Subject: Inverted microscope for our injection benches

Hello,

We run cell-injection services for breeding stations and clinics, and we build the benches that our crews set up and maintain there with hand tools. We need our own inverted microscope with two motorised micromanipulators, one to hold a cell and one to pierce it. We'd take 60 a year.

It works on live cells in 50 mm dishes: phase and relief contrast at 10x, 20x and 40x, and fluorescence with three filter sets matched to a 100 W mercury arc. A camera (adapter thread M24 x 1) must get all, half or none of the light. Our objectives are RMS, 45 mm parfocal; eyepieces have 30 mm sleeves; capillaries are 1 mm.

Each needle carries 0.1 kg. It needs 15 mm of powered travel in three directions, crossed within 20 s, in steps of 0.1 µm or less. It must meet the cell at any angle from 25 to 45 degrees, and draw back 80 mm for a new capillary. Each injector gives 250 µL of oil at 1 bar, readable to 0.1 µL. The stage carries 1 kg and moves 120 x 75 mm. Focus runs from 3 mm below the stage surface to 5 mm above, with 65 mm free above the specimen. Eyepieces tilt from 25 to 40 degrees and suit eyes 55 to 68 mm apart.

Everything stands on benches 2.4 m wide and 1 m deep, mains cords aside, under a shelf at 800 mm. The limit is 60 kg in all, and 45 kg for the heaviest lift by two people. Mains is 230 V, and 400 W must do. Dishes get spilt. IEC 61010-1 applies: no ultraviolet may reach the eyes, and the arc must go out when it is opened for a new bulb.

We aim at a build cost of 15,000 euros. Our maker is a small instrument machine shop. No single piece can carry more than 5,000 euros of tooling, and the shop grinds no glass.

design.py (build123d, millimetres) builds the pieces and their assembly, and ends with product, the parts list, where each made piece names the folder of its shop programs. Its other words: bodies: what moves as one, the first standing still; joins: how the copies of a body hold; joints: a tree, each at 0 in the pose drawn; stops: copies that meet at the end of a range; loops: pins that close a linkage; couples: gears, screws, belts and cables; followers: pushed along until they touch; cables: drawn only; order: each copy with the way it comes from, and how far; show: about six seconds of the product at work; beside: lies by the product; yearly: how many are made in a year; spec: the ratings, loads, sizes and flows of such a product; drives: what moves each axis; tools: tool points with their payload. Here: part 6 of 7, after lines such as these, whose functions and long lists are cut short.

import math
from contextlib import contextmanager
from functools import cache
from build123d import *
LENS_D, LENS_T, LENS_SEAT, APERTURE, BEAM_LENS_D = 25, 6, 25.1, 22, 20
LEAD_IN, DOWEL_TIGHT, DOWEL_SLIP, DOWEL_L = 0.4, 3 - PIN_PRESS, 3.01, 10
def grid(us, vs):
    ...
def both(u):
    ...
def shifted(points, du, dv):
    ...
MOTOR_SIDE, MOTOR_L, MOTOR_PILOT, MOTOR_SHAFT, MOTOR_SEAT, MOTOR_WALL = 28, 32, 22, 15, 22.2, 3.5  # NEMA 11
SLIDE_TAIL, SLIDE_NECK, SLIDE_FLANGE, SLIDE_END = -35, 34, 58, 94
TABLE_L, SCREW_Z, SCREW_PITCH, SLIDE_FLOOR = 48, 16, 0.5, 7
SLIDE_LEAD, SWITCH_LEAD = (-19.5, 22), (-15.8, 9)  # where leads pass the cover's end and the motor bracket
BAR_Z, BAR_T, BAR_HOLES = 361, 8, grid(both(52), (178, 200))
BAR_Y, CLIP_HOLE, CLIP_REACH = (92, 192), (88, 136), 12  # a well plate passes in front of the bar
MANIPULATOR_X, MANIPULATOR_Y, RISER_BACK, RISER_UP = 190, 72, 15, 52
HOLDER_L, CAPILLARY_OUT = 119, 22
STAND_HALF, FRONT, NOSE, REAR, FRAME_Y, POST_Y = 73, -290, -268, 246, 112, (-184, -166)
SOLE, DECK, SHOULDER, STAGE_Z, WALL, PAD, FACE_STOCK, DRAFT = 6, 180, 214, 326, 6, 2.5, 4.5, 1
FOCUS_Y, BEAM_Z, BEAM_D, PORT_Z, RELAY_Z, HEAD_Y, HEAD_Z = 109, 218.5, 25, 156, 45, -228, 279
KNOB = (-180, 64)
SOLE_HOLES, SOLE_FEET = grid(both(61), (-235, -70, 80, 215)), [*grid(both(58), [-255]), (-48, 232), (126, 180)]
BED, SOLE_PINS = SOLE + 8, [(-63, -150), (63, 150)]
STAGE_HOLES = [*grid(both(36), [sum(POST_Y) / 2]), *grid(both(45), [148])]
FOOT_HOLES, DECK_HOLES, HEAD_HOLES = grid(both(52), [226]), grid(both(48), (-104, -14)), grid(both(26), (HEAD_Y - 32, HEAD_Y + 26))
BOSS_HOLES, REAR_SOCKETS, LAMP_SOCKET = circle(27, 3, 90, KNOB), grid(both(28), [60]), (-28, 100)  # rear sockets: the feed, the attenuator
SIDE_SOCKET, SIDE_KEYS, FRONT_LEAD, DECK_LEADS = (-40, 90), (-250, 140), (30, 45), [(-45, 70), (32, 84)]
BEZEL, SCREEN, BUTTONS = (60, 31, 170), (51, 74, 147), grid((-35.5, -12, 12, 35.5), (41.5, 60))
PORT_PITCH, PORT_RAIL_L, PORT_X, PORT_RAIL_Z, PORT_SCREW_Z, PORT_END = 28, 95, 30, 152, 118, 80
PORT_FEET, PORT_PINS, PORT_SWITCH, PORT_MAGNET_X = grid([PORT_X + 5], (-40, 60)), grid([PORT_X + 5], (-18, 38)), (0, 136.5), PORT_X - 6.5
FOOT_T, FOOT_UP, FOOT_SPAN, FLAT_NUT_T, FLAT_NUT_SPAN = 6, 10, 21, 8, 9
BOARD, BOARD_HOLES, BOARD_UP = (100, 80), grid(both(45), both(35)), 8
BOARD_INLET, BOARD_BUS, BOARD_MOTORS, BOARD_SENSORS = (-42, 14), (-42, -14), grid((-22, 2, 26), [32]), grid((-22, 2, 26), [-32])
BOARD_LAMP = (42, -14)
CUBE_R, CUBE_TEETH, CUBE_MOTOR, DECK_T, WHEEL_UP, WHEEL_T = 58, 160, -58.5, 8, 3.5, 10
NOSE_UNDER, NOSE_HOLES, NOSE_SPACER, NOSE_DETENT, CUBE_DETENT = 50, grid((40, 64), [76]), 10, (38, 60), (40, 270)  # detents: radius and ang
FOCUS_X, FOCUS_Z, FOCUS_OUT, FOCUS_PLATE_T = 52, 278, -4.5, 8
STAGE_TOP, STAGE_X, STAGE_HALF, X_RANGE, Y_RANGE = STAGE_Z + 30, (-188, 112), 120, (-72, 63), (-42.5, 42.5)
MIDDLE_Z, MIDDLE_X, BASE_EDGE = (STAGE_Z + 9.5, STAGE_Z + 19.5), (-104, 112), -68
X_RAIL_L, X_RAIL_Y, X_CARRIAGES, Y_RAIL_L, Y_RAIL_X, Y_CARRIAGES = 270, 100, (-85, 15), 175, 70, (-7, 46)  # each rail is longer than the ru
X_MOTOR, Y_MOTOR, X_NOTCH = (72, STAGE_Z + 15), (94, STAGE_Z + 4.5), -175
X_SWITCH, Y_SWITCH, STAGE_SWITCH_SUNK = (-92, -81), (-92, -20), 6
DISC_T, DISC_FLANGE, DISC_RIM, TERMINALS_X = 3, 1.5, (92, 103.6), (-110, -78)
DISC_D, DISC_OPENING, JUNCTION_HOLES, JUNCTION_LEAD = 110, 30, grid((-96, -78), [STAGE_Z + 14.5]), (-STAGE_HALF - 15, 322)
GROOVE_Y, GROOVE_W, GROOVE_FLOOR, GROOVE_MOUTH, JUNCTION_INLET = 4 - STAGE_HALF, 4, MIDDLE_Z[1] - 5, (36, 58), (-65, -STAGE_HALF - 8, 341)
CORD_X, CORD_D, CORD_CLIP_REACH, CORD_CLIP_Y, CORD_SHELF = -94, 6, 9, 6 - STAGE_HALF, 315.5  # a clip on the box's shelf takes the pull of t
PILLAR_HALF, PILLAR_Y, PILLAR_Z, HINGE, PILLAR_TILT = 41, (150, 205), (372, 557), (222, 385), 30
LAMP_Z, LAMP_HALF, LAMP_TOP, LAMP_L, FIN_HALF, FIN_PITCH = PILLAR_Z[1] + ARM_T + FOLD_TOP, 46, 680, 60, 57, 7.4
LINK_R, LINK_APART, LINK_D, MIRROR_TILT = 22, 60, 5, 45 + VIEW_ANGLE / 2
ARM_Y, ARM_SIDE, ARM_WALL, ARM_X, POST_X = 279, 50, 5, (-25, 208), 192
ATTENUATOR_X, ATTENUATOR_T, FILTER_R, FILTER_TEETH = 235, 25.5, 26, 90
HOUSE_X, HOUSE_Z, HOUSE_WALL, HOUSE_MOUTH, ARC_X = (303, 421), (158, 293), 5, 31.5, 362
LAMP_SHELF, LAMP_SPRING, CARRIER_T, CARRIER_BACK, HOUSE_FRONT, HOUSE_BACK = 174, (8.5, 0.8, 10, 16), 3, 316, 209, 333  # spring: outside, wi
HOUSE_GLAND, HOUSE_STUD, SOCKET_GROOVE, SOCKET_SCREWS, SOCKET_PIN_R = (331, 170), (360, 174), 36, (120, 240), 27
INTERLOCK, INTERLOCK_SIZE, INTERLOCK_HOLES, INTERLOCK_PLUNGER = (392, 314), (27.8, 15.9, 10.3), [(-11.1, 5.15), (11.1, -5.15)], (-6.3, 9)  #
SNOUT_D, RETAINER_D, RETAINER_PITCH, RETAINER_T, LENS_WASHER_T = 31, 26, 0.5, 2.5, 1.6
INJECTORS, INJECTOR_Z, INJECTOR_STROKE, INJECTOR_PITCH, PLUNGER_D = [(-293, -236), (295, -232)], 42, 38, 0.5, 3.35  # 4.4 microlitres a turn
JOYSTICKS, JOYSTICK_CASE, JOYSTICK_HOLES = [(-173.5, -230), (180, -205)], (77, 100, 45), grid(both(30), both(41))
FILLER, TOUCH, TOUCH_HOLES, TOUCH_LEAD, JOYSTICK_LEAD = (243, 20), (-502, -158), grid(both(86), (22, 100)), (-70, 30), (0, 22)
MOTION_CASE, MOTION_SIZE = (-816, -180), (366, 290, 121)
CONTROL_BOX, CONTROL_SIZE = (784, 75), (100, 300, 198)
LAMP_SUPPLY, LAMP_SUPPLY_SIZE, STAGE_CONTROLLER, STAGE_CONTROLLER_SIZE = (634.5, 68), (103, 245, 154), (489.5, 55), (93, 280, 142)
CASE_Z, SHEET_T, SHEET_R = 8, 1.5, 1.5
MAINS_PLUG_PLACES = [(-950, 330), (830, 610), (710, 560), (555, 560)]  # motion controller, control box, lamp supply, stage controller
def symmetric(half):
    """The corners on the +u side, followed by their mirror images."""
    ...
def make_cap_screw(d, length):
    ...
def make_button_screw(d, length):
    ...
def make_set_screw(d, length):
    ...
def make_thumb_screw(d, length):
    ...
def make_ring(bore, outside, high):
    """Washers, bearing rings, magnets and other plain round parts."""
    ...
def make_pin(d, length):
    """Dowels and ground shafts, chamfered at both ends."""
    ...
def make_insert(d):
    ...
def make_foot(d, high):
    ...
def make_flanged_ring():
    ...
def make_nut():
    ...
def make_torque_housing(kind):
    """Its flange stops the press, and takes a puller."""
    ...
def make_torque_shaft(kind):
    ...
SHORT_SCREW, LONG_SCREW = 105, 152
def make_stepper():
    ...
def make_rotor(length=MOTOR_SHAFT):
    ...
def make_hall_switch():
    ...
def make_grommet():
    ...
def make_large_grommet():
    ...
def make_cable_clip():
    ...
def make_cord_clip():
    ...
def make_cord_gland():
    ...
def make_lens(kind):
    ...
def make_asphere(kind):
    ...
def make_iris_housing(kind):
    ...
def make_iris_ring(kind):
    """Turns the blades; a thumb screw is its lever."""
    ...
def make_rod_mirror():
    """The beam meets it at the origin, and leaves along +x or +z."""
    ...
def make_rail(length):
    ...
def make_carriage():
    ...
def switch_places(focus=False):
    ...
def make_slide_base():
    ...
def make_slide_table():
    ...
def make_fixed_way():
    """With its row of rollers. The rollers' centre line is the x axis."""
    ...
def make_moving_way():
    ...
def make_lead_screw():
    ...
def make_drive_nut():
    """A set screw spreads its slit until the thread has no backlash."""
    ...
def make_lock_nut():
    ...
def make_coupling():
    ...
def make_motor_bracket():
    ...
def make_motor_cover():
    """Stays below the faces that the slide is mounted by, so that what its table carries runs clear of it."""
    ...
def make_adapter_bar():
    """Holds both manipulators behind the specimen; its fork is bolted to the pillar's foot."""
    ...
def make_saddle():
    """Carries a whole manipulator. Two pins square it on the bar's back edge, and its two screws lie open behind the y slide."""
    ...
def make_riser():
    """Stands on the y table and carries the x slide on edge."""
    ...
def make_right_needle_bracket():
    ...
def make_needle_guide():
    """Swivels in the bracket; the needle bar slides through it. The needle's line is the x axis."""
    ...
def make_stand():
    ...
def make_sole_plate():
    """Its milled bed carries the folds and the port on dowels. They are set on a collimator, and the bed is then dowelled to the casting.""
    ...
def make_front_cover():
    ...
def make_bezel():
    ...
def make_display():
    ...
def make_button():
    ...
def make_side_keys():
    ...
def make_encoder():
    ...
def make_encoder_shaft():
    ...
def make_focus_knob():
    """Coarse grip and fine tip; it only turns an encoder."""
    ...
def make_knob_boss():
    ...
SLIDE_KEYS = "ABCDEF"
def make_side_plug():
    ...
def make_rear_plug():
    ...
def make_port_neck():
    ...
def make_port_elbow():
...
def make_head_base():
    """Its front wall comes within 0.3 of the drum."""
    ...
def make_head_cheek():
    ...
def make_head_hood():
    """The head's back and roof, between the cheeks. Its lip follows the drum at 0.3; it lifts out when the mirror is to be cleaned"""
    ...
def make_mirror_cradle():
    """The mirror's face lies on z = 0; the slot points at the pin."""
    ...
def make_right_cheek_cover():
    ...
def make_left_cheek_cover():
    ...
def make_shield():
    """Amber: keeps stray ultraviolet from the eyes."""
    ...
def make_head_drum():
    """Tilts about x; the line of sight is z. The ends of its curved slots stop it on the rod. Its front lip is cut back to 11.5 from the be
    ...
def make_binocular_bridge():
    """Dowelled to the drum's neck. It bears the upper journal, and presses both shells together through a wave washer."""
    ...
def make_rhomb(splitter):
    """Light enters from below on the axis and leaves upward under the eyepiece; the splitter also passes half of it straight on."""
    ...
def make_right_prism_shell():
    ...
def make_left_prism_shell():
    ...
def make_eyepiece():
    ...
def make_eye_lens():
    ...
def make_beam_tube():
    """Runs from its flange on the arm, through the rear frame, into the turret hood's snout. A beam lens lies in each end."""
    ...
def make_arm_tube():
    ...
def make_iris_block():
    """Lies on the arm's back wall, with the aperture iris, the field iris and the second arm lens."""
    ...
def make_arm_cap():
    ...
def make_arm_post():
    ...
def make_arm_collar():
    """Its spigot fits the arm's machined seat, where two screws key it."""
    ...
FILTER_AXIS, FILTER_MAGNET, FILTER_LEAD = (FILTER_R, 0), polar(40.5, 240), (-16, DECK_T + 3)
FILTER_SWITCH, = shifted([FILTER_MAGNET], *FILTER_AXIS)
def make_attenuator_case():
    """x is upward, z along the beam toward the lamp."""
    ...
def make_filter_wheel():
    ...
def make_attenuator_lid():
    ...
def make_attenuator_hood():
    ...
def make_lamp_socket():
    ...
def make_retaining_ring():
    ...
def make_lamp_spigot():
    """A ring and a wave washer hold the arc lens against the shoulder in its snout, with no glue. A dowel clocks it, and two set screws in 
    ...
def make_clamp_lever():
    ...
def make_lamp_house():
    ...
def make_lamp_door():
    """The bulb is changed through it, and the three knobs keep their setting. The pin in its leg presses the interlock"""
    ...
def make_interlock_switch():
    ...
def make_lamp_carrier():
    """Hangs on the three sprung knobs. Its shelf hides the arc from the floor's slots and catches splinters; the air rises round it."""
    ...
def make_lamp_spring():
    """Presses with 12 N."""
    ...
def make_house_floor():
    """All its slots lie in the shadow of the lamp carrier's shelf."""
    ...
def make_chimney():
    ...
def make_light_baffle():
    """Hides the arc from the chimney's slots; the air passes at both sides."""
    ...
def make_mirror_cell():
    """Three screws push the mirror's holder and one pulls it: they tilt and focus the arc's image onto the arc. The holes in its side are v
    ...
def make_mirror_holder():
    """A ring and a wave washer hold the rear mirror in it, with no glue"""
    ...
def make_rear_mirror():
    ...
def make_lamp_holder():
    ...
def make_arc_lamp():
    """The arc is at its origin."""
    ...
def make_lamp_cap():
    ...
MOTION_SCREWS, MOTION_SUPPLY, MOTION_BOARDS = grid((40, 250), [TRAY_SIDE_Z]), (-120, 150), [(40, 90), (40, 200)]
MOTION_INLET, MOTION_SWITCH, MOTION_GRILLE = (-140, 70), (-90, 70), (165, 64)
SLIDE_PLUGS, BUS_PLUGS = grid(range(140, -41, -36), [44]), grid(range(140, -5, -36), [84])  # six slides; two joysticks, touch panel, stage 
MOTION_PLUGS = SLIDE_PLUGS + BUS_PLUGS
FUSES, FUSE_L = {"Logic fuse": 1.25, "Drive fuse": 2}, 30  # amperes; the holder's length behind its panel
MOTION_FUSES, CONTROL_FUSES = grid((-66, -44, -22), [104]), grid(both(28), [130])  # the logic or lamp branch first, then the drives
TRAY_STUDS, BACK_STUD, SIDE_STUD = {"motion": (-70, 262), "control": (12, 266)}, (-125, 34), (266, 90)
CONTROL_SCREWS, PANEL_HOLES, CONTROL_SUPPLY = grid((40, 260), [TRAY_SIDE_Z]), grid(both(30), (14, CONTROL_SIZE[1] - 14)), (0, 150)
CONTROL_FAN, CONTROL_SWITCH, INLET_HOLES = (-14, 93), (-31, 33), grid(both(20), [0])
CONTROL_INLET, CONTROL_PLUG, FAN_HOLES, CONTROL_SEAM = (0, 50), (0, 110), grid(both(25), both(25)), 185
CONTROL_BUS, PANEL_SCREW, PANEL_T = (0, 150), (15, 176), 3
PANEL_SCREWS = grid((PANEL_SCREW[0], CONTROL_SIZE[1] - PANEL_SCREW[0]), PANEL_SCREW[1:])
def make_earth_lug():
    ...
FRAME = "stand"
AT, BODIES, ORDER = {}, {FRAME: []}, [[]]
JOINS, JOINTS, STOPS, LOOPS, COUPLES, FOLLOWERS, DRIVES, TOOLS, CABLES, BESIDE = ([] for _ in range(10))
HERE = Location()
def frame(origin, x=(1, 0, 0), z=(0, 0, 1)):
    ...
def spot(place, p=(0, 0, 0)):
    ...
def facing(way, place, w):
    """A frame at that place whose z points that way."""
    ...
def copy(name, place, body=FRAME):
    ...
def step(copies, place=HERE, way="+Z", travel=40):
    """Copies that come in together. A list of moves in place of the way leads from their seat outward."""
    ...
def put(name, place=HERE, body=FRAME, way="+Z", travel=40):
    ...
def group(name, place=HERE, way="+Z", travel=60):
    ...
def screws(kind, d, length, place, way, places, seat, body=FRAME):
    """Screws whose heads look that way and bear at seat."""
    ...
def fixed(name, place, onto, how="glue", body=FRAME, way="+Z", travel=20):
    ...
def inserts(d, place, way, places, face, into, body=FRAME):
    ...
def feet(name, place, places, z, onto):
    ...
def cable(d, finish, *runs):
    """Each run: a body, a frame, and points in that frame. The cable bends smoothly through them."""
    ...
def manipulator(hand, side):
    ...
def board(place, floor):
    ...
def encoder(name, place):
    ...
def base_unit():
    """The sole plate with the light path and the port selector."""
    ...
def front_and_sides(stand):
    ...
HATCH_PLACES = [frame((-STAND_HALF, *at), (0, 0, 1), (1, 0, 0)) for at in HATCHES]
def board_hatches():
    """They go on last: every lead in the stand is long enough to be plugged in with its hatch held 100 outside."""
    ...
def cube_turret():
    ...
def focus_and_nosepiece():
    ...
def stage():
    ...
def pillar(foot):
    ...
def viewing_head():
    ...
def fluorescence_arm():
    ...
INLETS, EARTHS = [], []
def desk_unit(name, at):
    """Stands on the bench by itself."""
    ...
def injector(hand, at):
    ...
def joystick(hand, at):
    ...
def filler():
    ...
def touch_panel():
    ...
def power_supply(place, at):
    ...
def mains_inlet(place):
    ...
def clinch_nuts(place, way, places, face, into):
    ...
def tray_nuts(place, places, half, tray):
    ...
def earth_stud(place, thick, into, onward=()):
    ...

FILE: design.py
def panel_part(name, d, outside, thick):
    """Goes through a panel, and takes a nut inside it."""
    put(name, outside)
    put(f"Panel nut M{d}", outside * facing("-Z", (0, 0), -thick), travel=FUSE_L)


def fuses(panel, way, places, face, thick):
    for k, at in enumerate(places):
        panel_part(list(FUSES)[k > 0], 12, panel * facing(way, at, face), thick)


def motion_controller():
    wide, deep, _ = MOTION_SIZE
    with desk_unit("motion controller", MOTION_CASE) as place:
        tray = put("Motion tray", place)
        feet("Case foot", place, grid(both(162), (32, deep - 24)), CASE_Z, tray)
        tray_nuts(place, MOTION_SCREWS, wide / 2 - 2, tray)
        clinch_nuts(place, "-Z", [p for at in MOTION_BOARDS for p in shifted(BOARD_HOLES, *at)], CASE_Z, tray)
        earth_stud(place * Pos(*TRAY_STUDS["motion"], CASE_Z + SHEET_T) * Rot(0, 0, 180), SHEET_T, tray)
        power_supply(place, MOTION_SUPPLY)
        for at in MOTION_BOARDS:
            board(place * Pos(*at, 0), CASE_Z + SHEET_T)
        with group("motion hood", travel=120):
            wall = put("Motion wall", place)
            back = fixed("Motion back", place, wall, "weld", way="+Y")
            JOINS.append([fixed("Motion lid", place, wall, "weld"), back, "weld"])
            clinch_nuts(place, "-Y", shifted(INLET_HOLES, *MOTION_INLET), deep - 2, back)
            earth_stud(place * facing("-Y", BACK_STUD, deep - 2) * Rot(0, 0, 180), 2, back, (180, 220))
            for key, at in zip(SLIDE_KEYS, SLIDE_PLUGS):
                panel_part(f"Slide plug {key}", 16, place * facing("+Y", at, deep), 2)
            for at in BUS_PLUGS:
                panel_part("Bus plug", 12, place * facing("+Y", at, deep), 2)
            fuses(place, "+Y", MOTION_FUSES, deep, 2)
        mains_inlet(place * facing("+Y", MOTION_INLET, deep) * Rot(0, 0, 180))
        fixed("Mains switch", place * facing("+Y", MOTION_SWITCH, deep), back, "press")  # it snaps in by its own catches
        for side, way in ((-1, "-X"), (1, "+X")):
            screws("Button", 3, 6, place, way, MOTION_SCREWS, side * wide / 2)


def panel_inserts(place, panel):
    for side, way in ((-1, "-X"), (1, "+X")):
        inserts(3, place, way, [PANEL_SCREW], side * (CONTROL_SIZE[0] / 2 - SHEET_T), panel)

def control_box():
    wide, deep, _ = CONTROL_SIZE
    with desk_unit("control box", CONTROL_BOX) as place:
        tray = put("Control tray", place)
        feet("Case foot", place, grid(both(33), (36, deep - 36)), CASE_Z, tray)
        tray_nuts(place, CONTROL_SCREWS, wide / 2 - SHEET_T, tray)
        earth_stud(place * Pos(*TRAY_STUDS["control"], CASE_Z + SHEET_T) * Rot(0, 0, 180), SHEET_T, tray, (40, 180))
        power_supply(place, CONTROL_SUPPLY)
        with group("control front", way="-Y"):
            front = put("Control front", place)
            fan = place * facing("+Y", CONTROL_FAN, 9)
            inserts(4, fan, "+Z", FAN_HOLES, 0, front)
            inserts(4, place, "-Z", PANEL_HOLES[::2], CASE_Z + SHEET_T, front)
            panel_inserts(place, front)
            put("Fan", fan)
            screws("Cap", 4, 20, fan, "+Z", FAN_HOLES, 15)
            fixed("Mains switch", place * facing("-Y", CONTROL_SWITCH, 0), front, "press")  # it snaps in by its own catches
        back = place * Pos(0, deep, 0) * Rot(0, 0, 180)
        with group("control back", back, "-Y"):
            panel = put("Control back", back)
            inserts(4, back, "-Z", PANEL_HOLES[::2], CASE_Z + SHEET_T, panel)
            panel_inserts(back, panel)
            inserts(3, back, "-Y", shifted(INLET_HOLES, *CONTROL_INLET), 0, panel)
            mains_inlet(back * facing("-Y", CONTROL_INLET, 0))
            panel_part("Rear plug", 20, back * facing("-Y", CONTROL_PLUG, 0), PANEL_T)
            panel_part("Bus plug", 12, back * facing("-Y", CONTROL_BUS, 0), PANEL_T)
            fuses(back, "-Y", CONTROL_FUSES, 0, PANEL_T)
        screws("Button", 4, 8, place, "-Z", PANEL_HOLES, CASE_Z)
        with group("control cover", travel=200):
            cover = put("Control cover", place)
            earth_stud(place * facing("-X", SIDE_STUD, wide / 2 - SHEET_T) * Rot(0, 0, 90), SHEET_T, fixed("Control side", place, cover, "weld", way="+X"))
        for side, way in ((-1, "-X"), (1, "+X")):
            screws("Button", 3, 6, place, way, CONTROL_SCREWS + PANEL_SCREWS, side * wide / 2)


STAND = put("Stand")
for mouth in (facing("-Y", FRONT_LEAD, NOSE + 0.5), *[facing("+Z", p, DECK - 1.5) for p in DECK_LEADS]):
    fixed("Large grommet", mouth, STAND, "press", travel=12)
encoder("left knob", facing("-X", KNOB, WALL - STAND_HALF))
for pin in step([copy("Dowel", Pos(*p, SOLE - 3)) for p in SOLE_PINS], way="-Z", travel=10):
    JOINS.append([pin, STAND, "press"])
with group("base unit", way="-Z", travel=210):
    base_unit()
screws("Button", 4, 10, HERE, "-Z", SOLE_HOLES, SOLE - 3)
front_and_sides(STAND)
cube_turret()
focus_and_nosepiece()
fluorescence_arm()
viewing_head()
with group("stage", travel=110):
    stage()
screws("Cap", 5, 12, HERE, "+Z", STAGE_HOLES, MIDDLE_Z[0] - 6)
FOOT = put("Pillar foot")
screws("Cap", 6, 20, HERE, "+Z", FOOT_HOLES, STAGE_Z + 10)
put("Adapter bar")
screws("Cap", 6, 20, HERE, "+Z", BAR_HOLES, BAR_Z + BAR_T)
ARMS = {hand: manipulator(hand, side) for hand, side in (("right", 1), ("left", -1))}
pillar(FOOT)
board_hatches()
for hand, injector_at, joystick_at in zip(("left", "right"), INJECTORS, JOYSTICKS):
    injector(hand, injector_at)
    joystick(hand, joystick_at)
filler()
touch_panel()
motion_controller()
control_box()
for names, at in ((("Lamp supply", "Lamp supply front", "Lamp supply window"), LAMP_SUPPLY), (("Stage controller", "Stage controller front"), STAGE_CONTROLLER)):
    BESIDE.extend(step([copy(name, Pos(*at, 0)) for name in names], way="-Y", travel=100))
MAINS_PLUGS = [facing("-Y", (x, 18.5), y) for x, y in MAINS_PLUG_PLACES]
step([copy("Mains plug", place) for place in MAINS_PLUGS])


# ================================================================ cables and tubes. Their hidden runs
LEAD, CORD, TUBE, EARTH = "#8a8a88 rubber", "black rubber", "#d8d8d4 plastic", "green plastic"
MOTION, CONTROL = Pos(*MOTION_CASE, 0), Pos(*CONTROL_BOX, 0)
REAR_BOARD, FRONT_BOARD = (place * Pos(0, 0, BOARD_UP + 1.6) for place in HATCH_PLACES)
HARNESS, HARNESS_END = (-150, 262, 14), (-620, 200, 50)
MOTION_SOCKETS = [(FRAME, MOTION, (x, MOTION_SIZE[1] + 56, z), (x, MOTION_SIZE[1] + 24, z)) for x, z in MOTION_PLUGS]


def loose(*points):
    return FRAME, HERE, *points


def socket(board_place, at):
    """Down into a plug on a driver board."""
    return FRAME, board_place, (*at, 24), (*at, 7)


def rear_plug(k):
    x, z = REAR_SOCKETS[k]
    return loose((x, REAR + 48, z), (x, REAR + 23.7, z))


def slide_lead(body, place):
    """From the motor's side out through the end of its cover."""
    y, z = SLIDE_LEAD
    return body, place, (68, -MOTOR_SIDE / 2, z), (80, y, z), (SLIDE_END - 5, y, z), (SLIDE_END + 3, y, z)


def switch_leads(body, place, focus=False):
    """From one limit switch to the other, and on through the bracket into the motor's lead."""
    ((first, y), (x, _)), z = switch_places(focus), SLIDE_FLOOR + 2
    cable(1.5, LEAD, (body, place, (first + 5, y, z), (x - 5, y, z)))
    cable(1.5, LEAD, (body, place, (x + 5, y, z), (42, y - 1, z), (SLIDE_FLANGE - 7, *SWITCH_LEAD), (SLIDE_FLANGE, *SWITCH_LEAD), (63, -18, 13), (66, -18, 19), (68, -MOTOR_SIDE / 2, SLIDE_LEAD[1])))


def manipulator_leads(hand, side):
    y_slide, x_slide, z_slide, tip = ARMS[hand]
    y_table, x_table, junction = hand + " y table", hand + " x table", (side * (CLIP_HOLE[0] + CLIP_REACH), CLIP_HOLE[1] - 14, BAR_Z + BAR_T + 5.6)
    for body, place in ((FRAME, y_slide), (y_table, x_slide), (x_table, z_slide)):
        switch_leads(body, place)
    over = [(SLIDE_END + 10, -12, 14), (SLIDE_END + 8, 0, -4), (SLIDE_END - 12, 0, -8)]
    behind = (y_table, Pos(side * MANIPULATOR_X, 0, 0), (0, 108, 466), (-side * 14, 122, 440))
    to_clip = [loose((side * 136, 110, 420), (side * 106, 104, 390), junction)]
    cable(4, LEAD, (*slide_lead(x_table, z_slide), *over), (x_table, z_slide, (46, 0, -30)), behind, *to_clip)
    cable(4, LEAD, (*slide_lead(y_table, x_slide), *over, (36, 0, -18)), behind, *to_clip)
    cable(4, LEAD, (*slide_lead(FRAME, y_slide), (SLIDE_END + 18, SLIDE_LEAD[0], 30)), loose((side * 160, 190, 424), (side * 132, 150, 428)), *to_clip)
    across = [(40, 260, 338), (-20, 264, 322)] if side > 0 else []
    x, y, z = junction
    cable(8, CORD, loose(junction, (x, y + 14, z), (x, y + 40, z), (side * 96, 220, 364), (side * 72, 256, 348), *across, (side * 5 - 52, 262, 280), (side * 5 - 56, 266, 110), (side * 5 - 92, 272, 26), HARNESS))
    bow = {-1: [(-212, 0, 447), (-240, 6, 428), (-249, 22, 388), (-224, 80, 322), (-165, 170, 259), (-104, 236, 224), (-78, 252, 186), (-68, 254, 130), (-84, 250, 40), (-170, 150, 22), (-262, -20, 30)],
           1: [(198, 0, 445), (226, 6, 430), (236, 22, 391), (217, 80, 342), (180, 180, 315), (120, 252, 300), (88, 250, 250), (84, 250, 150), (100, 256, 40), (140, 250, 6), (172, 232, 2), (190, 196, 2), (204, 120, 2), (206, -20, 4), (274, -70, 26)]}[side]
    outlet = Pos(*INJECTORS[side > 0], INJECTOR_Z)
    cable(2, TUBE, (hand + " needle", tip, (0, 0, HOLDER_L), (0, 0, HOLDER_L + 8)), loose(*bow), (FRAME, outlet, (0, 130, 0), (0, 110, 0), (0, 99, 0)))


def stand_leads():
    (x, y), (z_x, z_y), (front_x, front_z), (side_y, side_z) = DECK_LEADS[0], DECK_LEADS[1], FRONT_LEAD, SIDE_SOCKET
    power, arm, lamp = [(u, REAR - 0.3 - long, v) for (u, v), long in zip((*REAR_SOCKETS, LAMP_SOCKET), (14, 12, 12))]
    side_plug = (12 - STAND_HALF, side_y, side_z)
    focus = frame((FOCUS_X, FOCUS_Y - FOCUS_PLATE_T, FOCUS_Z), (0, 0, -1), (0, -1, 0))
    switch_leads(FRAME, focus, True)
    through_deck = slide_lead(FRAME, focus), loose((z_x + 1, z_y, 170), (28, 104, 152), (0, 130, 146))
    cable(2, LEAD, *through_deck, socket(REAR_BOARD, BOARD_SENSORS[2]))
    cable(4, LEAD, *through_deck, socket(REAR_BOARD, BOARD_MOTORS[2]))
    cable(4, LEAD, loose((PORT_SCREW_X, 110, PORT_SCREW_Z - MOTOR_SIDE / 2), (20, 120, 84), (-6, 100, 70)), socket(REAR_BOARD, BOARD_MOTORS[1]))
    cable(4, LEAD, (FRAME, Pos(*CUBE_PINION, 0), (0, MOTOR_SIDE / 2, 160), (0, 30, 150), (-24, 24, 110)), socket(FRONT_BOARD, BOARD_MOTORS[2]))
    cable(2, LEAD, (FRAME, Pos(*CUBE_SWITCH, DECK + DECK_T), (-5, 0, -1), (-10, 2, 1.5)), loose((-86, -36, 189.5), (-62, 2, 189.5), (-36, 18, 190), (-30, 40, 191), (x + 4, y - 10, 190), (x, y, 174), (-20, 110, 110)), socket(REAR_BOARD, BOARD_SENSORS[0]))
    cable(4, CORD, ("focus table", NOSEPIECE * Pos(*NOSE_PINION, NOSE_UNDER - 28), (0, MOTOR_SIDE / 2, 0), (-4, 30, -2)), loose((-92, 48, 232), (-112, 50, 190), (-130, 46, 132), (-133, 10, 103), (-122, side_y + 4, side_z + 2), (-STAND_HALF - 24, side_y, side_z)))
    cable(2, LEAD, ("focus table", NOSEPIECE * Pos(*NOSE_SWITCH, NOSE_PLATE[1]), (-5, 0, -1), (-12, 0, 1.6), (-26, 2, 1.4), (-44, 4, -8), (-62, -2, -22)), ("focus table", NOSEPIECE * Pos(*NOSE_PINION, NOSE_UNDER - 28), (1, MOTOR_SIDE / 2 + 7, 0), (0, MOTOR_SIDE / 2, 0)))
    cable(4, LEAD, loose(side_plug, (-36, side_y - 6, 96), (-12, -96, 92)), socket(FRONT_BOARD, BOARD_MOTORS[0]))
    cable(4, LEAD, loose((front_x, FRONT + 13, 100), (front_x, NOSE - 6, 84), (front_x - 1, NOSE - 6, 58), (front_x - 1, NOSE - 4, front_z + 1), (front_x - 1, NOSE + 10, front_z - 1), (42, -226, 48), (40, -176, 66), (10, -100, 104)), socket(FRONT_BOARD, BOARD_SENSORS[2]))
    cable(2, LEAD, loose((PORT_X - 2, PORT_SWITCH[0] - 5, PORT_SWITCH[1]), (27, -18, 130), (26, -22, 96), (18, 50, 80), (-10, 130, 80)), socket(REAR_BOARD, BOARD_SENSORS[1]))
    cable(2, LEAD, loose(arm, (30, 196, 70), (-6, 156, 86)), socket(REAR_BOARD, BOARD_SENSORS[1]))
    cable(4, LEAD, loose(arm, (24, 200, 60), (-4, 100, 56)), socket(REAR_BOARD, BOARD_MOTORS[0]))
    cable(2, LEAD, loose(side_plug, (-40, side_y + 10, 92), (-26, 60, 96), (-16, 126, 72)), socket(REAR_BOARD, BOARD_SENSORS[0]))
    cable(4, LEAD, loose(power, (power[0], REAR - 36, 68), (lamp[0], REAR - 36, 92), lamp))  # the lamp's 12 V
    cable(2, LEAD, loose(lamp, (-22, 200, 108), (-14, 146, 126)), socket(REAR_BOARD, BOARD_LAMP))  # and its dimming line
    for side in both(1):
        cable(2, LEAD, loose((side * STAND_HALF, *SIDE_KEYS), (side * 60, *SIDE_KEYS), (side * 46, -252, 120), (side * 38, -251, 100), (front_x + 4, -250, 88), (front_x + 4, -250, 66), *[(front_x + 3, NOSE + v, front_z + w) for v, w in ((14, 3), (4, 1), (-4, 3), (-5, 13))], (front_x + 4, NOSE - 6, 84), (front_x + 4, FRONT + 13, 100)))
    for x, z in BUTTONS:
        for k, colour in zip(both(2), ("red plastic", "black plastic")):
            cable(1.2, colour, loose((x + k, FRONT + 13.5, z), (x + 2 * k, FRONT + 17, z + 5), (x * 0.9 + 2 * k, FRONT + 17, 84), (x * 0.9 + 2 * k, FRONT + 13, 94)))
    for side, at in zip(both(1), BOARD_SENSORS):
        cable(2, LEAD, loose((side * (STAND_HALF - WALL - 6.5) if side < 0 else STAND_HALF + 8.5, *KNOB), (side * 46, *KNOB), (side * 26, -150, 74), (-16, -90, 78)), socket(FRONT_BOARD, at))
    for at in (BOARD_INLET, BOARD_BUS):
        cable(4, LEAD, loose(power, (-26, 206, 54), (-14, 160, 42)), socket(REAR_BOARD, at))
        cable(4, LEAD, loose(power, (-24, 200, 50), (-24, 150, 30), (-30, 60, 28), (-30, -60, 30)), socket(FRONT_BOARD, at))
    case = frame((ATTENUATOR_X, ARM_Y, BEAM_Z), (0, 0, 1), (1, 0, 0))
    to_stand = (FRAME, case, (14, -52, -44)), loose((80, 318, 216), (34, 318, 150)), rear_plug(1)
    cable(4, CORD, (FRAME, case, (81, -MOTOR_SIDE / 2, -18), (81, -44, -18), (62, -60, -22)), *to_stand)
    u, v = FILTER_SWITCH
    cable(2, LEAD, (FRAME, case, (u - 5, v, DECK_T - 1), (u - 10, v + 5, DECK_T + 1.6), (-20, FILTER_LEAD[0] - 1, DECK_T + 1.8), (-27, *FILTER_LEAD), (-34, *FILTER_LEAD), (-38, FILTER_LEAD[0] - 2, FILTER_LEAD[1] - 1), (-36, -40, -10)), *to_stand)
    head = ("pillar", Pos(0, PILLAR_Y[1], LAMP_Z), (0, -1.6, 13), (0, -8, 17), (0, -2, 22), (0, 10, 22), (0, LAMP_L, 22), (0, LAMP_L + 12, 22), (-4, LAMP_L + 36, -6), (-14, 60, -130))
    cable(4, CORD, head, loose((-24, 316, 330), (-28, 322, 150), (LAMP_SOCKET[0], REAR + 48, LAMP_SOCKET[1]), (LAMP_SOCKET[0], REAR + 23.7, LAMP_SOCKET[1])))


def stage_leads():
    y, z = JUNCTION_LEAD
    box = (FRAME, Pos(*STAGE_CONTROLLER, 0), (-60, 310, 6), (0, 312, 40), (0, STAGE_CONTROLLER_SIZE[1], 60))
    x_motor = ("stage top", frame((X_NOTCH - FOOT_T, *X_MOTOR), (0, 1, 0), (1, 0, 0)), (-MOTOR_SIDE / 2, -8, -24), (-19, -16, -10), (-19, -16, 2), (-26, -20, 14), (-44, -21, 22))
    y_motor = frame((Y_MOTOR[0], -STAGE_HALF - FOOT_T, Y_MOTOR[1]), (-1, 0, 0), (0, 1, 0))
    cable(5, CORD, x_motor, ("stage middle", HERE, (-176, -40, 320), (-178, -116, 320), (-160, y - 12, 321), (-136, y - 2, z), (-119, y, z), (TERMINALS_X[0], y, z)))
    (lip, _), laid, (inlet_x, inlet_y, inlet_z) = GROOVE_MOUTH, GROOVE_FLOOR + GROOVE_W / 2, JUNCTION_INLET
    half = [(lip + 16, GROOVE_Y - 5, laid), (lip + 4, GROOVE_Y - 0.4, laid), (lip - 2, GROOVE_Y, laid), (lip - 8, GROOVE_Y, laid)]
    into_box = [(inlet_x, inlet_y + 1, inlet_z - 0.3), (inlet_x - 8, inlet_y - 1, inlet_z - 6.5), (TERMINALS_X[1] - 2, y + 2, z + 6)]
    cable(4, CORD, ("stage middle", y_motor, (MOTOR_SIDE / 2, 8, -24), (19.5, 11, -16), (25.5, laid - Y_MOTOR[1], -8)), ("stage middle", HERE, *symmetric(half), *into_box))
    for (u, v), level in ((X_SWITCH, MIDDLE_Z[1] - 4), (Y_SWITCH, MIDDLE_Z[0] + 4)):
        cable(2, LEAD, ("stage middle", HERE, (u - 5, v, level), (MIDDLE_X[0] - 3, v, level), (-118, v - 12, 332), (-128, -118, 324), (-126, y - 1, z), (-119, y, z), (TERMINALS_X[0], y, z)))
    clipped = [(CORD_X, CORD_CLIP_Y + v, CORD_SHELF + CORD_D / 2 + 1.3) for v in (-5, 0, 6)]
    cable(CORD_D, CORD, ("stage middle", HERE, (CORD_X, y + 5, z), *clipped, (CORD_X, -94, 318), (-100, -50, 306)), loose((-104, 30, 284), (-86, 130, 256), (-80, 246, 170), (-72, 318, 36), (-40, 340, 6), (0, 346, 3), (50, 350, 3), (330, 362, 3), (380, 364, 3)), box)


def from_lug(lug):
    return FRAME, lug, (17, 0, 1.65), (21, 0, 4), (22, 0, 12)


def mains_wiring(place, inlet, to_switch, from_switch, supply, near, far):
    """The live core goes through the switch. Earth goes first to a stud's lowest lug; the lugs above it lead to the supply and to the other stud."""
    (x, y, z), (u, v), top = inlet, supply, CASE_Z + SHEET_T + 98
    cable(2, "brown plastic", (FRAME, place, (x - 7, y, z), (x - 12, y - 8, z), *to_switch))
    cable(2, "brown plastic", (FRAME, place, *from_switch, (u - 10, v + 60, top + 8), (u - 10, v + 70, top)))
    cable(2, "blue plastic", (FRAME, place, (x + 7, y, z), (u + 10, v + 112, z + 14), (u + 10, v + 108, top - 2), (u + 10, v + 86, top + 8), (u + 10, v + 70, top)))
    cable(2, EARTH, from_lug(near[0]), (FRAME, place, (x - 4, y - 9, z - 6), (x, y, z)))
    cable(2, EARTH, from_lug(near[1]), (FRAME, place, (u, v + 110, z + 8), (u, v + 108, top - 2), (u, v + 86, top + 8), (u, v + 70, top)))
    cable(2, EARTH, from_lug(near[2]), (FRAME, far[0], *from_lug(far[0])[:1:-1]))


def mains_cords():
    backs = [Pos(x + 28, y + size[1], 36) * Rot(-90, 0, 0) for (x, y), size in ((LAMP_SUPPLY, LAMP_SUPPLY_SIZE), (STAGE_CONTROLLER, STAGE_CONTROLLER_SIZE))]
    for back, plug in zip([inlet * Pos(0, 5, 34) for inlet in INLETS] + backs, MAINS_PLUGS):
        cable(7, CORD, (FRAME, back, (0, 0, 0), (0, 0, 24)), (FRAME, plug, (0, 0, 76), (0, 0, 56)))


def desk_leads():
    cable(13, CORD, loose(HARNESS, (-210, 232, 26), (-300, 212, 42), (-405, 204, 56), HARNESS_END))
    for plug in MOTION_SOCKETS[:8]:
        cable(4, CORD, loose(HARNESS_END, (-650, 202, 52)), plug)
    back, stage_back = CONTROL_BOX[1] + CONTROL_SIZE[1], STAGE_CONTROLLER[1] + STAGE_CONTROLLER_SIZE[1]
    to_stage = [(400, 440, 2.5), (450, 430, 8), (STAGE_CONTROLLER[0] - 20, stage_back + 40, 90), (STAGE_CONTROLLER[0] - 20, stage_back, 100)]
    to_control = [(400, 470, 2.5), (700, 480, 2.5), (760, 480, 30), (CONTROL_BOX[0], back + 60, CONTROL_BUS[1] - 14), (CONTROL_BOX[0], back + 24, CONTROL_BUS[1])]
    for (body, place, *into), run in zip(MOTION_SOCKETS[9:], (to_stage, to_control)):
        y = run[0][1]
        cable(5, CORD, (body, place, *into[::-1]), loose((-770, y - 190, 12), (-720, y - 90, 2.5), (-600, y, 2.5), (-500, y, 2.5), *run))
    for k, at in enumerate(JOYSTICKS):
        under = [(170, 100, 2), (150, 262, 2), (0, 286, 2), (-60, 282, 2)] if k else [(-164, 100, 2), (-160, 160, 2)]
        cable(4, CORD, (FRAME, Pos(*at, 0), (0, 10, 22), (0, 44, 22), (0, 58, 22), (0, 90, 6), (0, 108, 2), (0, 124, 2)), loose(*under, HARNESS))
    cable(5, CORD, (FRAME, Pos(*TOUCH, 0), (-40, 48, 66), (-66, 76, 36), (-70, 102, 30), (-70, 122, 30), (-70, 166, 7), (-70, 190, 3), (-72, 214, 3)), loose((-590, 140, 4), (-640, 222, 24), (-724, 210, 76)), MOTION_SOCKETS[8])
    cable(2, LEAD, (FRAME, Pos(*TOUCH, 0), (84, 62, 52), (66, 60, 54), (50, 48, 66)))
    wide, deep, _ = CONTROL_SIZE
    out = (FRAME, CONTROL, (0, deep + 24, CONTROL_PLUG[1]), (0, deep + 56, CONTROL_PLUG[1] - 14), (-30, deep + 76, 8), (-70, deep + 80, 4), (-120, deep + 76, 4))
    cable(8, CORD, out, loose((300, 416, 4), (110, 406, 4), (60, 404, 4), (10, 396, 10), (-30, 362, 44)), rear_plug(0))
    along_the_arm = [(560, 388, 4), (510, 390, 4), (170, 388, 4), (120, 386, 4), (80, 376, 20), (66, 362, 70), (66, 354, 170), (110, 352, 214), (270, 352, 214), (304, 384, 194), (HOUSE_GLAND[0] - 4, HOUSE_BACK + 48, HOUSE_GLAND[1]), *[(HOUSE_GLAND[0], HOUSE_BACK + y, HOUSE_GLAND[1]) for y in (24, 10, -HOUSE_WALL)]]
    arc_cord = [spot(Pos(*LAMP_SUPPLY, 0), (x, LAMP_SUPPLY_SIZE[1] + y, z)) for x, y, z in ((0, 0, 50), (0, 36, 36), (-30, 64, 8))] + along_the_arm
    cable(7, CORD, loose(*arc_cord))
    x, z = HOUSE_GLAND
    cable(2, EARTH, loose((x, HOUSE_BACK - HOUSE_WALL, z), (x + 5, HOUSE_BACK - 11, z - 1)), (FRAME, EARTHS[0][0], (23, 0, 3), (17, 0, 1.65)))
    to_socket = [(x + 1, HOUSE_BACK - 11, z - 6), (x + 8, CARRIER_BACK - 8, 163), (ARC_X - 2, ARM_Y + 8, 163), (ARC_X, ARM_Y, 169), (ARC_X, ARM_Y, LAMP_SHELF)]
    to_cap = [(x - 2, HOUSE_BACK - 13, z + 4), (x - 3, HOUSE_BACK - 20, z + 30), (x - 2, HOUSE_BACK - 24, 240), (x + 10, ARM_Y + 10, 258), (ARC_X - 8, ARM_Y, 258)]
    for k, colour, run in zip(both(1.5), ("white silicone", "black silicone"), (to_cap, to_socket)):  # the cord's two lamp cores run on from the gland to the bulb's ends
        cable(2.5, colour, loose(*[(u + k, v, w + k / 2) for u, v, w in arc_cord], *run))
    terminals = INTERLOCK[0] - INTERLOCK_SIZE[0] / 2
    for k, colour in zip(both(1), ("red silicone", "blue silicone")):  # and its two interlock cores to the door's switch
        cable(1.5, colour, loose(*[(u + k, v, w - 2) for u, v, w in arc_cord], (x + 5, HOUSE_BACK - 10, z - 8), (350, INTERLOCK[1] + 3 + 2 * k, 162), (terminals, INTERLOCK[1] + 3 * k, 163)))
    cable(2, LEAD, (FRAME, CONTROL, (0, deep - 12, CONTROL_BUS[1]), (0, deep - 32, CONTROL_BUS[1] - 10), (0, deep - 30, CONTROL_PLUG[1] + 8), (0, deep - 14, CONTROL_PLUG[1])))
    x, z = CONTROL_SWITCH
    mains_wiring(CONTROL, (0, deep - 18, CONTROL_INLET[1]), [(-34, deep - 48, 46), (-36, 150, 40), (-35, 40, z - 4), (x, 13, z - 4)], [(x, 13, z + 4), (-35, 40, z + 8), (-36, 130, 104), (-26, 180, 118)], CONTROL_SUPPLY, EARTHS[3], EARTHS[4])
    terminals, feed = (0, CONTROL_SUPPLY[1] + 90, CASE_Z + SHEET_T + 98), (0, deep - 14, CONTROL_PLUG[1])
    cable(2, "black plastic", (FRAME, CONTROL, terminals, (0, deep - 44, 118), feed))
    for x, z in CONTROL_FUSES:  # 12 V and 24 V, each through its fuse to the stand's plug
        cable(2, "red plastic", (FRAME, CONTROL, (-x / 3, *terminals[1:]), (-x, deep - 48, z - 4), (-x, deep - FUSE_L, z)))
        cable(2, "red plastic", (FRAME, CONTROL, (-x, deep - 22, z - 5), (-x * 0.7, deep - 24, z - 16), (-x / 7, deep - 22, CONTROL_PLUG[1]), feed))
    for k, colour in zip(both(2), ("red plastic", "black plastic")):
        cable(1.5, colour, (FRAME, CONTROL, (CONTROL_FAN[0] + k, 16, CONTROL_FAN[1] + 30), (CONTROL_FAN[0] + k, 40, 132), (k, 70, CASE_Z + SHEET_T + 98)))
    (x, z), deep = MOTION_SWITCH, MOTION_SIZE[1]
    mains_wiring(MOTION, (MOTION_INLET[0], deep - 18, MOTION_INLET[1]), [(-130, deep - 33, z - 8), (x - 4, deep - 28, z - 4), (x, deep - 13, z - 4)], [(x, deep - 13, z + 4), (x + 4, deep - 34, z + 12), (x + 2, 200, 108), (-108, 196, 114)], MOTION_SUPPLY, EARTHS[2], EARTHS[1])
    inside = [(FRAME, MOTION, (x, deep - 34, z + 4), (x, deep - 12, z)) for x, z in MOTION_PLUGS]
    side, fused = MOTION_SUPPLY[0] + 25, [(FRAME, MOTION, (x, deep - 22, z - 5), (x, deep - 26, z - 14)) for x, z in MOTION_FUSES]
    for k, (x, z) in enumerate(MOTION_FUSES):  # 5 V, and 24 V for each board, to their fuses
        cable(2, "red plastic", (FRAME, MOTION, (side, 230 - 8 * k, 96), (x - 8, 236 - 6 * k, z - 2), (x, deep - FUSE_L, z)))
    for k, at in enumerate(MOTION_BOARDS):
        place = MOTION * Pos(*at, CASE_Z + SHEET_T + BOARD_UP + 1.6)
        cable(2, "red plastic", fused[k + 1], (FRAME, MOTION, (-24, at[1] + 30, 66)), socket(place, BOARD_INLET))
        cable(2, "black plastic", (FRAME, MOTION, (side, at[1], 80), (side + 35, at[1] + 6, 76)), socket(place, BOARD_INLET))
        for plug, to in [(BOARD_BUS, inside[-1]), *zip(BOARD_MOTORS, inside[3 * k:]), *zip(BOARD_SENSORS, inside[3 * k:])]:
            cable(3, LEAD, (FRAME, place, (*plug, 7), (*plug, 24), (plug[0], plug[1] + 16, 44)), to)
    for (x, z), (next_x, _) in zip(BUS_PLUGS, BUS_PLUGS[1:]):  # the bus, from socket to socket
        cable(2, LEAD, (FRAME, MOTION, (x, deep - 12, z), (x - 6, deep - 26, z), (next_x + 6, deep - 26, z), (next_x, deep - 12, z)))
    for to in inside[6:9]:  # 5 V from its fuse, and ground, for the joysticks and the touch panel
        cable(1.5, "red plastic", fused[0], (FRAME, MOTION, (-30, 246, 86)), to)
        cable(1.5, "black plastic", (FRAME, MOTION, (side, 230, 84), (side + 55, 236, 82)), to)


for hand, side in (("right", 1), ("left", -1)):
    manipulator_leads(hand, side)
stand_leads()
stage_leads()
desk_leads()
mains_cords()

if __name__ == "__main__":
    assembly = Compound(children=[
        AT["Stand"][0] * make_stand(),  # Stand-1
        *[place * make_large_grommet() for place in AT["Large grommet"]],  # Large grommet
        *[place * make_encoder() for place in AT["Encoder"]],  # Encoder
        *[place * make_encoder_shaft() for place in AT["Encoder shaft"]],  # Encoder shaft
        *[place * make_pin(3, DOWEL_L) for place in AT["Dowel"]],  # Dowel
        AT["Sole plate"][0] * make_sole_plate(),  # Sole plate-1
        *[place * make_fold_block() for place in AT["Fold block"]],  # Fold block
        *[place * make_mirror() for place in AT["Mirror"]],  # Mirror
        *[place * make_relay_tube() for place in AT["Relay tube"]],  # Relay tube
        *[place * make_lens("Transfer") for place in AT["Transfer lens"]],  # Transfer lens
        AT["Relay lens"][0] * make_lens("Relay"),  # Relay lens-1
        AT["Tube lens"][0] * make_lens("Tube"),  # Tube lens-1
        *[place * make_set_screw(3, 6) for place in AT["Set screw M3x6"]],  # Set screw M3x6
        AT["Port wall"][0] * make_port_wall(),  # Port wall-1
        AT["Port rail"][0] * make_rail(PORT_RAIL_L),  # Port rail-1
        AT["Port carriage"][0] * make_carriage(),  # Port carriage-1
        *[place * make_cap_screw(3, 6) for place in AT["Cap screw M3x6"]],  # Cap screw M3x6
        *[place * make_hall_switch() for place in AT["Hall switch"]],  # Hall switch
        *[place * make_cap_screw(2, 8) for place in AT["Cap screw M2x8"]],  # Cap screw M2x8
        AT["Prism carrier"][0] * make_prism_carrier(),  # Prism carrier-1
        *[place * make_ring(0, 3, 2) for place in AT["Magnet"]],  # Magnet
        *[place * make_cap_screw(3, 5) for place in AT["Cap screw M3x5"]],  # Cap screw M3x5
        AT["Plain prism"][0] * make_port_prism(),  # Plain prism-1
        AT["Half prism"][0] * make_port_prism(),  # Half prism-1
        AT["Full prism"][0] * make_port_prism(),  # Full prism-1
        *[place * make_flat_nut() for place in AT["Flat nut"]],  # Flat nut
        *[place * make_cap_screw(3, 10) for place in AT["Cap screw M3x10"]],  # Cap screw M3x10
        *[place * make_cap_screw(2, 5) for place in AT["Cap screw M2x5"]],  # Cap screw M2x5
        *[place * make_motor_foot() for place in AT["Motor foot"]],  # Motor foot
        *[place * make_stepper() for place in AT["Short screw stepper"]],  # Short screw stepper

        *[place * make_rotor(SHORT_SCREW) for place in AT["Short screw rotor"]],  # Short screw rotor
        *[place * make_cap_screw(2.5, 6) for place in AT["Cap screw M2.5x6"]],  # Cap screw M2.5x6
        *[place * make_cap_screw(3, 12) for place in AT["Cap screw M3x12"]],  # Cap screw M3x12
        *[place * make_button_screw(4, 20) for place in AT["Button screw M4x20"]],  # Button screw M4x20
        *[place * make_foot(20, 3) for place in AT["Stand foot"]],  # Stand foot
        *[place * make_button_screw(4, 10) for place in AT["Button screw M4x10"]],  # Button screw M4x10
        AT["Front cover"][0] * make_front_cover(),  # Front cover-1
        *[place * make_insert(3) for place in AT["Insert M3"]],  # Insert M3
        *[place * make_cap_screw(4, 16) for place in AT["Cap screw M4x16"]],  # Cap screw M4x16
        AT["Bezel"][0] * make_bezel(),  # Bezel-1
        AT["Display"][0] * make_display(),  # Display-1
        *[place * make_button() for place in AT["Button"]],  # Button
        *[place * make_cap_screw(3, 8) for place in AT["Cap screw M3x8"]],  # Cap screw M3x8
        AT["Knob boss"][0] * make_knob_boss(),  # Knob boss-1
        *[place * make_cap_screw(4, 12) for place in AT["Cap screw M4x12"]],  # Cap screw M4x12
        *[place * make_focus_knob() for place in AT["Focus knob"]],  # Focus knob
        *[place * make_set_screw(4, 20) for place in AT["Set screw M4x20"]],  # Set screw M4x20
        *[place * make_side_keys() for place in AT["Side keys"]],  # Side keys
        AT["Side plug"][0] * make_side_plug(),  # Side plug-1
        AT["Attenuator plug"][0] * make_side_plug(),  # Attenuator plug-1
        AT["Lamp plug"][0] * make_side_plug(),  # Lamp plug-1
        *[place * make_rear_plug() for place in AT["Rear plug"]],  # Rear plug
        AT["Port neck"][0] * make_port_neck(),  # Port neck-1
        AT["Port elbow"][0] * make_port_elbow(),  # Port elbow-1
        *[place * make_rod_mirror() for place in AT["Rod mirror"]],  # Rod mirror
        AT["Port cap"][0] * make_port_cap(),  # Port cap-1
        *[place * make_set_screw(4, 12) for place in AT["Set screw M4x12"]],  # Set screw M4x12
        AT["Turret deck"][0] * make_turret_deck(),  # Turret deck-1
        *[place * make_stepper() for place in AT["Stepper"]],  # Stepper
        *[place * make_rotor() for place in AT["Rotor"]],  # Rotor
        *[place * make_pinion() for place in AT["Pinion"]],  # Pinion
        *[place * make_set_screw(3, 4) for place in AT["Set screw M3x4"]],  # Set screw M3x4
        *[place * make_detent_body() for place in AT["Detent body"]],  # Detent body
        *[place * make_detent_ball() for place in AT["Detent ball"]],  # Detent ball
        *[place * make_cap_screw(4, 10) for place in AT["Cap screw M4x10"]],  # Cap screw M4x10
        *[place * make_hub_sleeve() for place in AT["Hub sleeve"]],  # Hub sleeve
        AT["Cube disc"][0] * make_cube_disc(),  # Cube disc-1
        *[place * make_ring(11, 16, 5) for place in AT["Outer ring 688"]],  # Outer ring 688
        *[place * make_ring(8, 10.94, 5) for place in AT["Inner ring 688"]],  # Inner ring 688
        *[place * make_filter_cube() for place in AT["Filter cube"]],  # Filter cube
        AT["Beam stop"][0] * make_beam_stop(),  # Beam stop-1
        *[place * make_cap_screw(3, 35) for place in AT["Cap screw M3x35"]],  # Cap screw M3x35
        *[place * make_ring(5.3, 10, 1) for place in AT["Washer M5"]],  # Washer M5
        *[place * make_button_screw(5, 20) for place in AT["Button screw M5x20"]],  # Button screw M5x20
        AT["Turret hood"][0] * make_turret_hood(),  # Turret hood-1
        AT["Window"][0] * make_window(),  # Window-1
        AT["Cube lens"][0] * make_lens("Cube"),  # Cube lens-1
        *[place * make_well_plug() for place in AT["Well plug"]],  # Well plug
        AT["Cube hatch"][0] * make_cube_hatch(),  # Cube hatch-1
        AT["Focus plate"][0] * make_focus_plate(),  # Focus plate-1
        *[place * make_slide_base() for place in AT["Slide base"]],  # Slide base
        *[place * make_flanged_ring() for place in AT["Outer ring F685"]],  # Outer ring F685
        *[place * make_ring(5, 7.24, 5) for place in AT["Inner ring F685"]],  # Inner ring F685
        *[place * make_lead_screw() for place in AT["Lead screw"]],  # Lead screw
        *[place * make_lock_nut() for place in AT["Lock nut"]],  # Lock nut
        *[place * make_drive_nut() for place in AT["Drive nut"]],  # Drive nut
        *[place * make_set_screw(3, 10) for place in AT["Set screw M3x10"]],  # Set screw M3x10
        *[place * make_coupling() for place in AT["Coupling"]],  # Coupling
        *[place * make_motor_bracket() for place in AT["Motor bracket"]],  # Motor bracket
        *[place * make_ring(2, 3, 6) for place in AT["Lead sleeve"]],  # Lead sleeve
        *[place * make_cap_screw(3, 30) for place in AT["Cap screw M3x30"]],  # Cap screw M3x30
        *[place * make_fixed_way() for place in AT["Fixed way"]],  # Fixed way
        *[place * make_moving_way() for place in AT["Moving way"]],  # Moving way
        *[place * make_set_screw(3, 5) for place in AT["Set screw M3x5"]],  # Set screw M3x5
        *[place * make_slide_table() for place in AT["Slide table"]],  # Slide table
        *[place * make_motor_cover() for place in AT["Motor cover"]],  # Motor cover
        *[place * make_grommet() for place in AT["Grommet"]],  # Grommet
        *[place * make_button_screw(3, 8) for place in AT["Button screw M3x8"]],  # Button screw M3x8
        AT["Focus arm"][0] * make_focus_arm(),  # Focus arm-1
        AT["Nose plate"][0] * make_nose_plate(),  # Nose plate-1
        AT["Long hub sleeve"][0] * make_long_hub_sleeve(),  # Long hub sleeve-1
        AT["Nosepiece"][0] * make_nosepiece(),  # Nosepiece-1
        AT["Hub spacer"][0] * make_hub_spacer(),  # Hub spacer-1
        AT["Button screw M5x30"][0] * make_button_screw(5, 30),  # Button screw M5x30-1
        AT["Pinion guard"][0] * make_pinion_guard(),  # Pinion guard-1
        *[place * make_cap_screw(2.5, 10) for place in AT["Cap screw M2.5x10"]],  # Cap screw M2.5x10
        AT["Objective 10x"][0] * make_objective(10),  # Objective 10x-1
        AT["Relief objective 10x"][0] * make_objective(10),  # Relief objective 10x-1
        AT["Objective 20x"][0] * make_objective(20),  # Objective 20x-1
        AT["Relief objective 20x"][0] * make_objective(20),  # Relief objective 20x-1
        AT["Objective 40x"][0] * make_objective(40),  # Objective 40x-1
        AT["Relief objective 40x"][0] * make_objective(40),  # Relief objective 40x-1
        AT["Arm tube"][0] * make_arm_tube(),  # Arm tube-1
        AT["Beam tube"][0] * make_beam_tube(),  # Beam tube-1
        *[place * make_lens("Beam") for place in AT["Beam lens"]],  # Beam lens
        AT["Arm cap"][0] * make_arm_cap(),  # Arm cap-1
        *[place * make_set_screw(4, 5) for place in AT["Set screw M4x5"]],  # Set screw M4x5
        AT["Iris block"][0] * make_iris_block(),  # Iris block-1
        *[place * make_lens("Arm") for place in AT["Arm lens"]],  # Arm lens
        *[place * make_iris_housing("Small") for place in AT["Small iris housing"]],  # Small iris housing
        *[place * make_iris_ring("Small") for place in AT["Small iris ring"]],  # Small iris ring
        *[place * make_thumb_screw(3, 25) for place in AT["Thumb screw M3x25"]],  # Thumb screw M3x25
        AT["Arm post"][0] * make_arm_post(),  # Arm post-1
        *[place * make_foot(14, 2) for place in AT["Pad"]],  # Pad
        AT["Attenuator case"][0] * make_attenuator_case(),  # Attenuator case-1
        AT["Arm collar"][0] * make_arm_collar(),  # Arm collar-1
        AT["Filter wheel"][0] * make_filter_wheel(),  # Filter wheel-1
        AT["Shutter disc"][0] * make_ring(0, 20, 2),  # Shutter disc-1
        *[place * make_ring(0, 20, 2) for place in AT["Filter"]],  # Filter
        AT["Attenuator hood"][0] * make_attenuator_hood(),  # Attenuator hood-1
        AT["Attenuator lid"][0] * make_attenuator_lid(),  # Attenuator lid-1
        AT["Lamp socket"][0] * make_lamp_socket(),  # Lamp socket-1
        *[place * make_button_screw(4, 12) for place in AT["Button screw M4x12"]],  # Button screw M4x12
        *[place * make_set_screw(4, 8) for place in AT["Set screw M4x8"]],  # Set screw M4x8
        AT["Lamp house"][0] * make_lamp_house(),  # Lamp house-1
        AT["Cord gland"][0] * make_cord_gland(),  # Cord gland-1
        *[place * make_ring(4.3, 8, 0.5) for place in AT["Toothed washer"]],  # Toothed washer
        *[place * make_earth_lug() for place in AT["Earth lug"]],  # Earth lug
        *[place * make_nut() for place in AT["Nut M4"]],  # Nut M4
        AT["Lamp spigot"][0] * make_lamp_spigot(),  # Lamp spigot-1
        AT["Arc lens"][0] * make_asphere("Arc"),  # Arc lens-1
        *[place * make_ring(23, LENS_D, LENS_WASHER_T) for place in AT["Lens washer"]],  # Lens washer
        *[place * make_retaining_ring() for place in AT["Retaining ring"]],  # Retaining ring
        AT["Mirror cell"][0] * make_mirror_cell(),  # Mirror cell-1
        AT["Mirror holder"][0] * make_mirror_holder(),  # Mirror holder-1
        AT["Rear mirror"][0] * make_rear_mirror(),  # Rear mirror-1
        AT["Lamp carrier"][0] * make_lamp_carrier(),  # Lamp carrier-1
        AT["Arc lamp"][0] * make_arc_lamp(),  # Arc lamp-1
        AT["Lamp holder"][0] * make_lamp_holder(),  # Lamp holder-1
        AT["Lamp cap"][0] * make_lamp_cap(),  # Lamp cap-1
        AT["Lamp door"][0] * make_lamp_door(),  # Lamp door-1
        AT["Door pin"][0] * make_ring(0, 4, 12),  # Door pin-1
        AT["Interlock switch"][0] * make_interlock_switch(),  # Interlock switch-1
        *[place * make_button_screw(3, 14) for place in AT["Button screw M3x14"]],  # Button screw M3x14
        *[place * make_button_screw(4, 8) for place in AT["Button screw M4x8"]],  # Button screw M4x8
        *[place * make_lamp_spring() for place in AT["Lamp spring"]],  # Lamp spring
        *[place * make_thumb_screw(4, 20) for place in AT["Thumb screw M4x20"]],  # Thumb screw M4x20
        AT["Thumb screw M6x20"][0] * make_thumb_screw(6, 20),  # Thumb screw M6x20-1
        AT["House floor"][0] * make_house_floor(),  # House floor-1
        AT["Chimney"][0] * make_chimney(),  # Chimney-1
        AT["Light baffle"][0] * make_light_baffle(),  # Light baffle-1
        *[place * make_button_screw(3, 5) for place in AT["Button screw M3x5"]],  # Button screw M3x5
        AT["Clamp lever"][0] * make_clamp_lever(),  # Clamp lever-1
        AT["Head base"][0] * make_head_base(),  # Head base-1
        *[place * make_cap_screw(5, 16) for place in AT["Cap screw M5x16"]],  # Cap screw M5x16
        AT["Head drum"][0] * make_head_drum(),  # Head drum-1
        AT["Mirror cradle"][0] * make_mirror_cradle(),  # Mirror cradle-1
        AT["Mirror pin"][0] * make_pin(LINK_D, 76),  # Mirror pin-1
        AT["Head rod"][0] * make_pin(LINK_D, 96),  # Head rod-1
        AT["Left prism shell"][0] * make_left_prism_shell(),  # Left prism shell-1
        *[place * make_pin(4, DOWEL_L) for place in AT["Stop pin"]],  # Stop pin
        AT["Splitter rhomb"][0] * make_rhomb(True),  # Splitter rhomb-1
        AT["Path glass"][0] * make_ring(0, 22, 21),  # Path glass-1
        AT["Right prism shell"][0] * make_right_prism_shell(),  # Right prism shell-1
        AT["Plain rhomb"][0] * make_rhomb(False),  # Plain rhomb-1
        AT["Wave washer 16"][0] * make_ring(16.4, 28, 0.5),  # Wave washer 16-1
        AT["Binocular bridge"][0] * make_binocular_bridge(),  # Binocular bridge-1
        *[place * make_eyepiece() for place in AT["Eyepiece"]],  # Eyepiece
        *[place * make_eye_lens() for place in AT["Eye lens"]],  # Eye lens
        *[place * make_set_screw(3, 8) for place in AT["Set screw M3x8"]],  # Set screw M3x8
        *[place * make_head_cheek() for place in AT["Head cheek"]],  # Head cheek
        *[place * make_torque_housing("Head") for place in AT["Head hinge housing"]],  # Head hinge housing
        *[place * make_torque_shaft("Head") for place in AT["Head hinge shaft"]],  # Head hinge shaft
        AT["Shield"][0] * make_shield(),  # Shield-1
        AT["Head hood"][0] * make_head_hood(),  # Head hood-1
        AT["Left cheek cover"][0] * make_left_cheek_cover(),  # Left cheek cover-1
        AT["Right cheek cover"][0] * make_right_cheek_cover(),  # Right cheek cover-1
        AT["Stage base"][0] * make_stage_base(),  # Stage base-1
        *[place * make_rail(Y_RAIL_L) for place in AT["Stage y rail"]],  # Stage y rail
        *[place * make_carriage() for place in AT["Stage y carriage"]],  # Stage y carriage
        AT["Stage middle"][0] * make_stage_middle(),  # Stage middle-1
        AT["Stage top"][0] * make_stage_top(),  # Stage top-1
        *[place * make_rail(X_RAIL_L) for place in AT["Stage x rail"]],  # Stage x rail
        *[place * make_carriage() for place in AT["Stage x carriage"]],  # Stage x carriage
        AT["Long screw stepper"][0] * make_stepper(),  # Long screw stepper-1
        AT["Long screw rotor"][0] * make_rotor(LONG_SCREW),  # Long screw rotor-1
        *[place * make_stage_motor_hood() for place in AT["Stage motor hood"]],  # Stage motor hood
        AT["Junction box"][0] * make_junction_box(),  # Junction box-1
        AT["Terminal block"][0] * make_terminal_block(),  # Terminal block-1
        AT["Cord clip"][0] * make_cord_clip(),  # Cord clip-1
        AT["Stage disc"][0] * make_stage_disc(),  # Stage disc-1
        AT["Dish"][0] * make_dish(),  # Dish-1
        *[place * make_cap_screw(5, 12) for place in AT["Cap screw M5x12"]],  # Cap screw M5x12
        AT["Pillar foot"][0] * make_pillar_foot(),  # Pillar foot-1
        *[place * make_cap_screw(6, 20) for place in AT["Cap screw M6x20"]],  # Cap screw M6x20
        AT["Adapter bar"][0] * make_adapter_bar(),  # Adapter bar-1
        *[place * make_saddle() for place in AT["Saddle"]],  # Saddle
        *[place * make_cable_clip() for place in AT["Cable clip"]],  # Cable clip
        *[place * make_riser() for place in AT["Riser"]],  # Riser
        *[place * make_needle_guide() for place in AT["Needle guide"]],  # Needle guide
        *[place * make_ring(0, 7, 2) for place in AT["Drag pad"]],  # Drag pad
        AT["Right needle bracket"][0] * make_right_needle_bracket(),  # Right needle bracket-1
        *[place * make_ring(4.3, 15, 1) for place in AT["Clamp washer"]],  # Clamp washer
        *[place * make_thumb_screw(4, 8) for place in AT["Thumb screw M4x8"]],  # Thumb screw M4x8
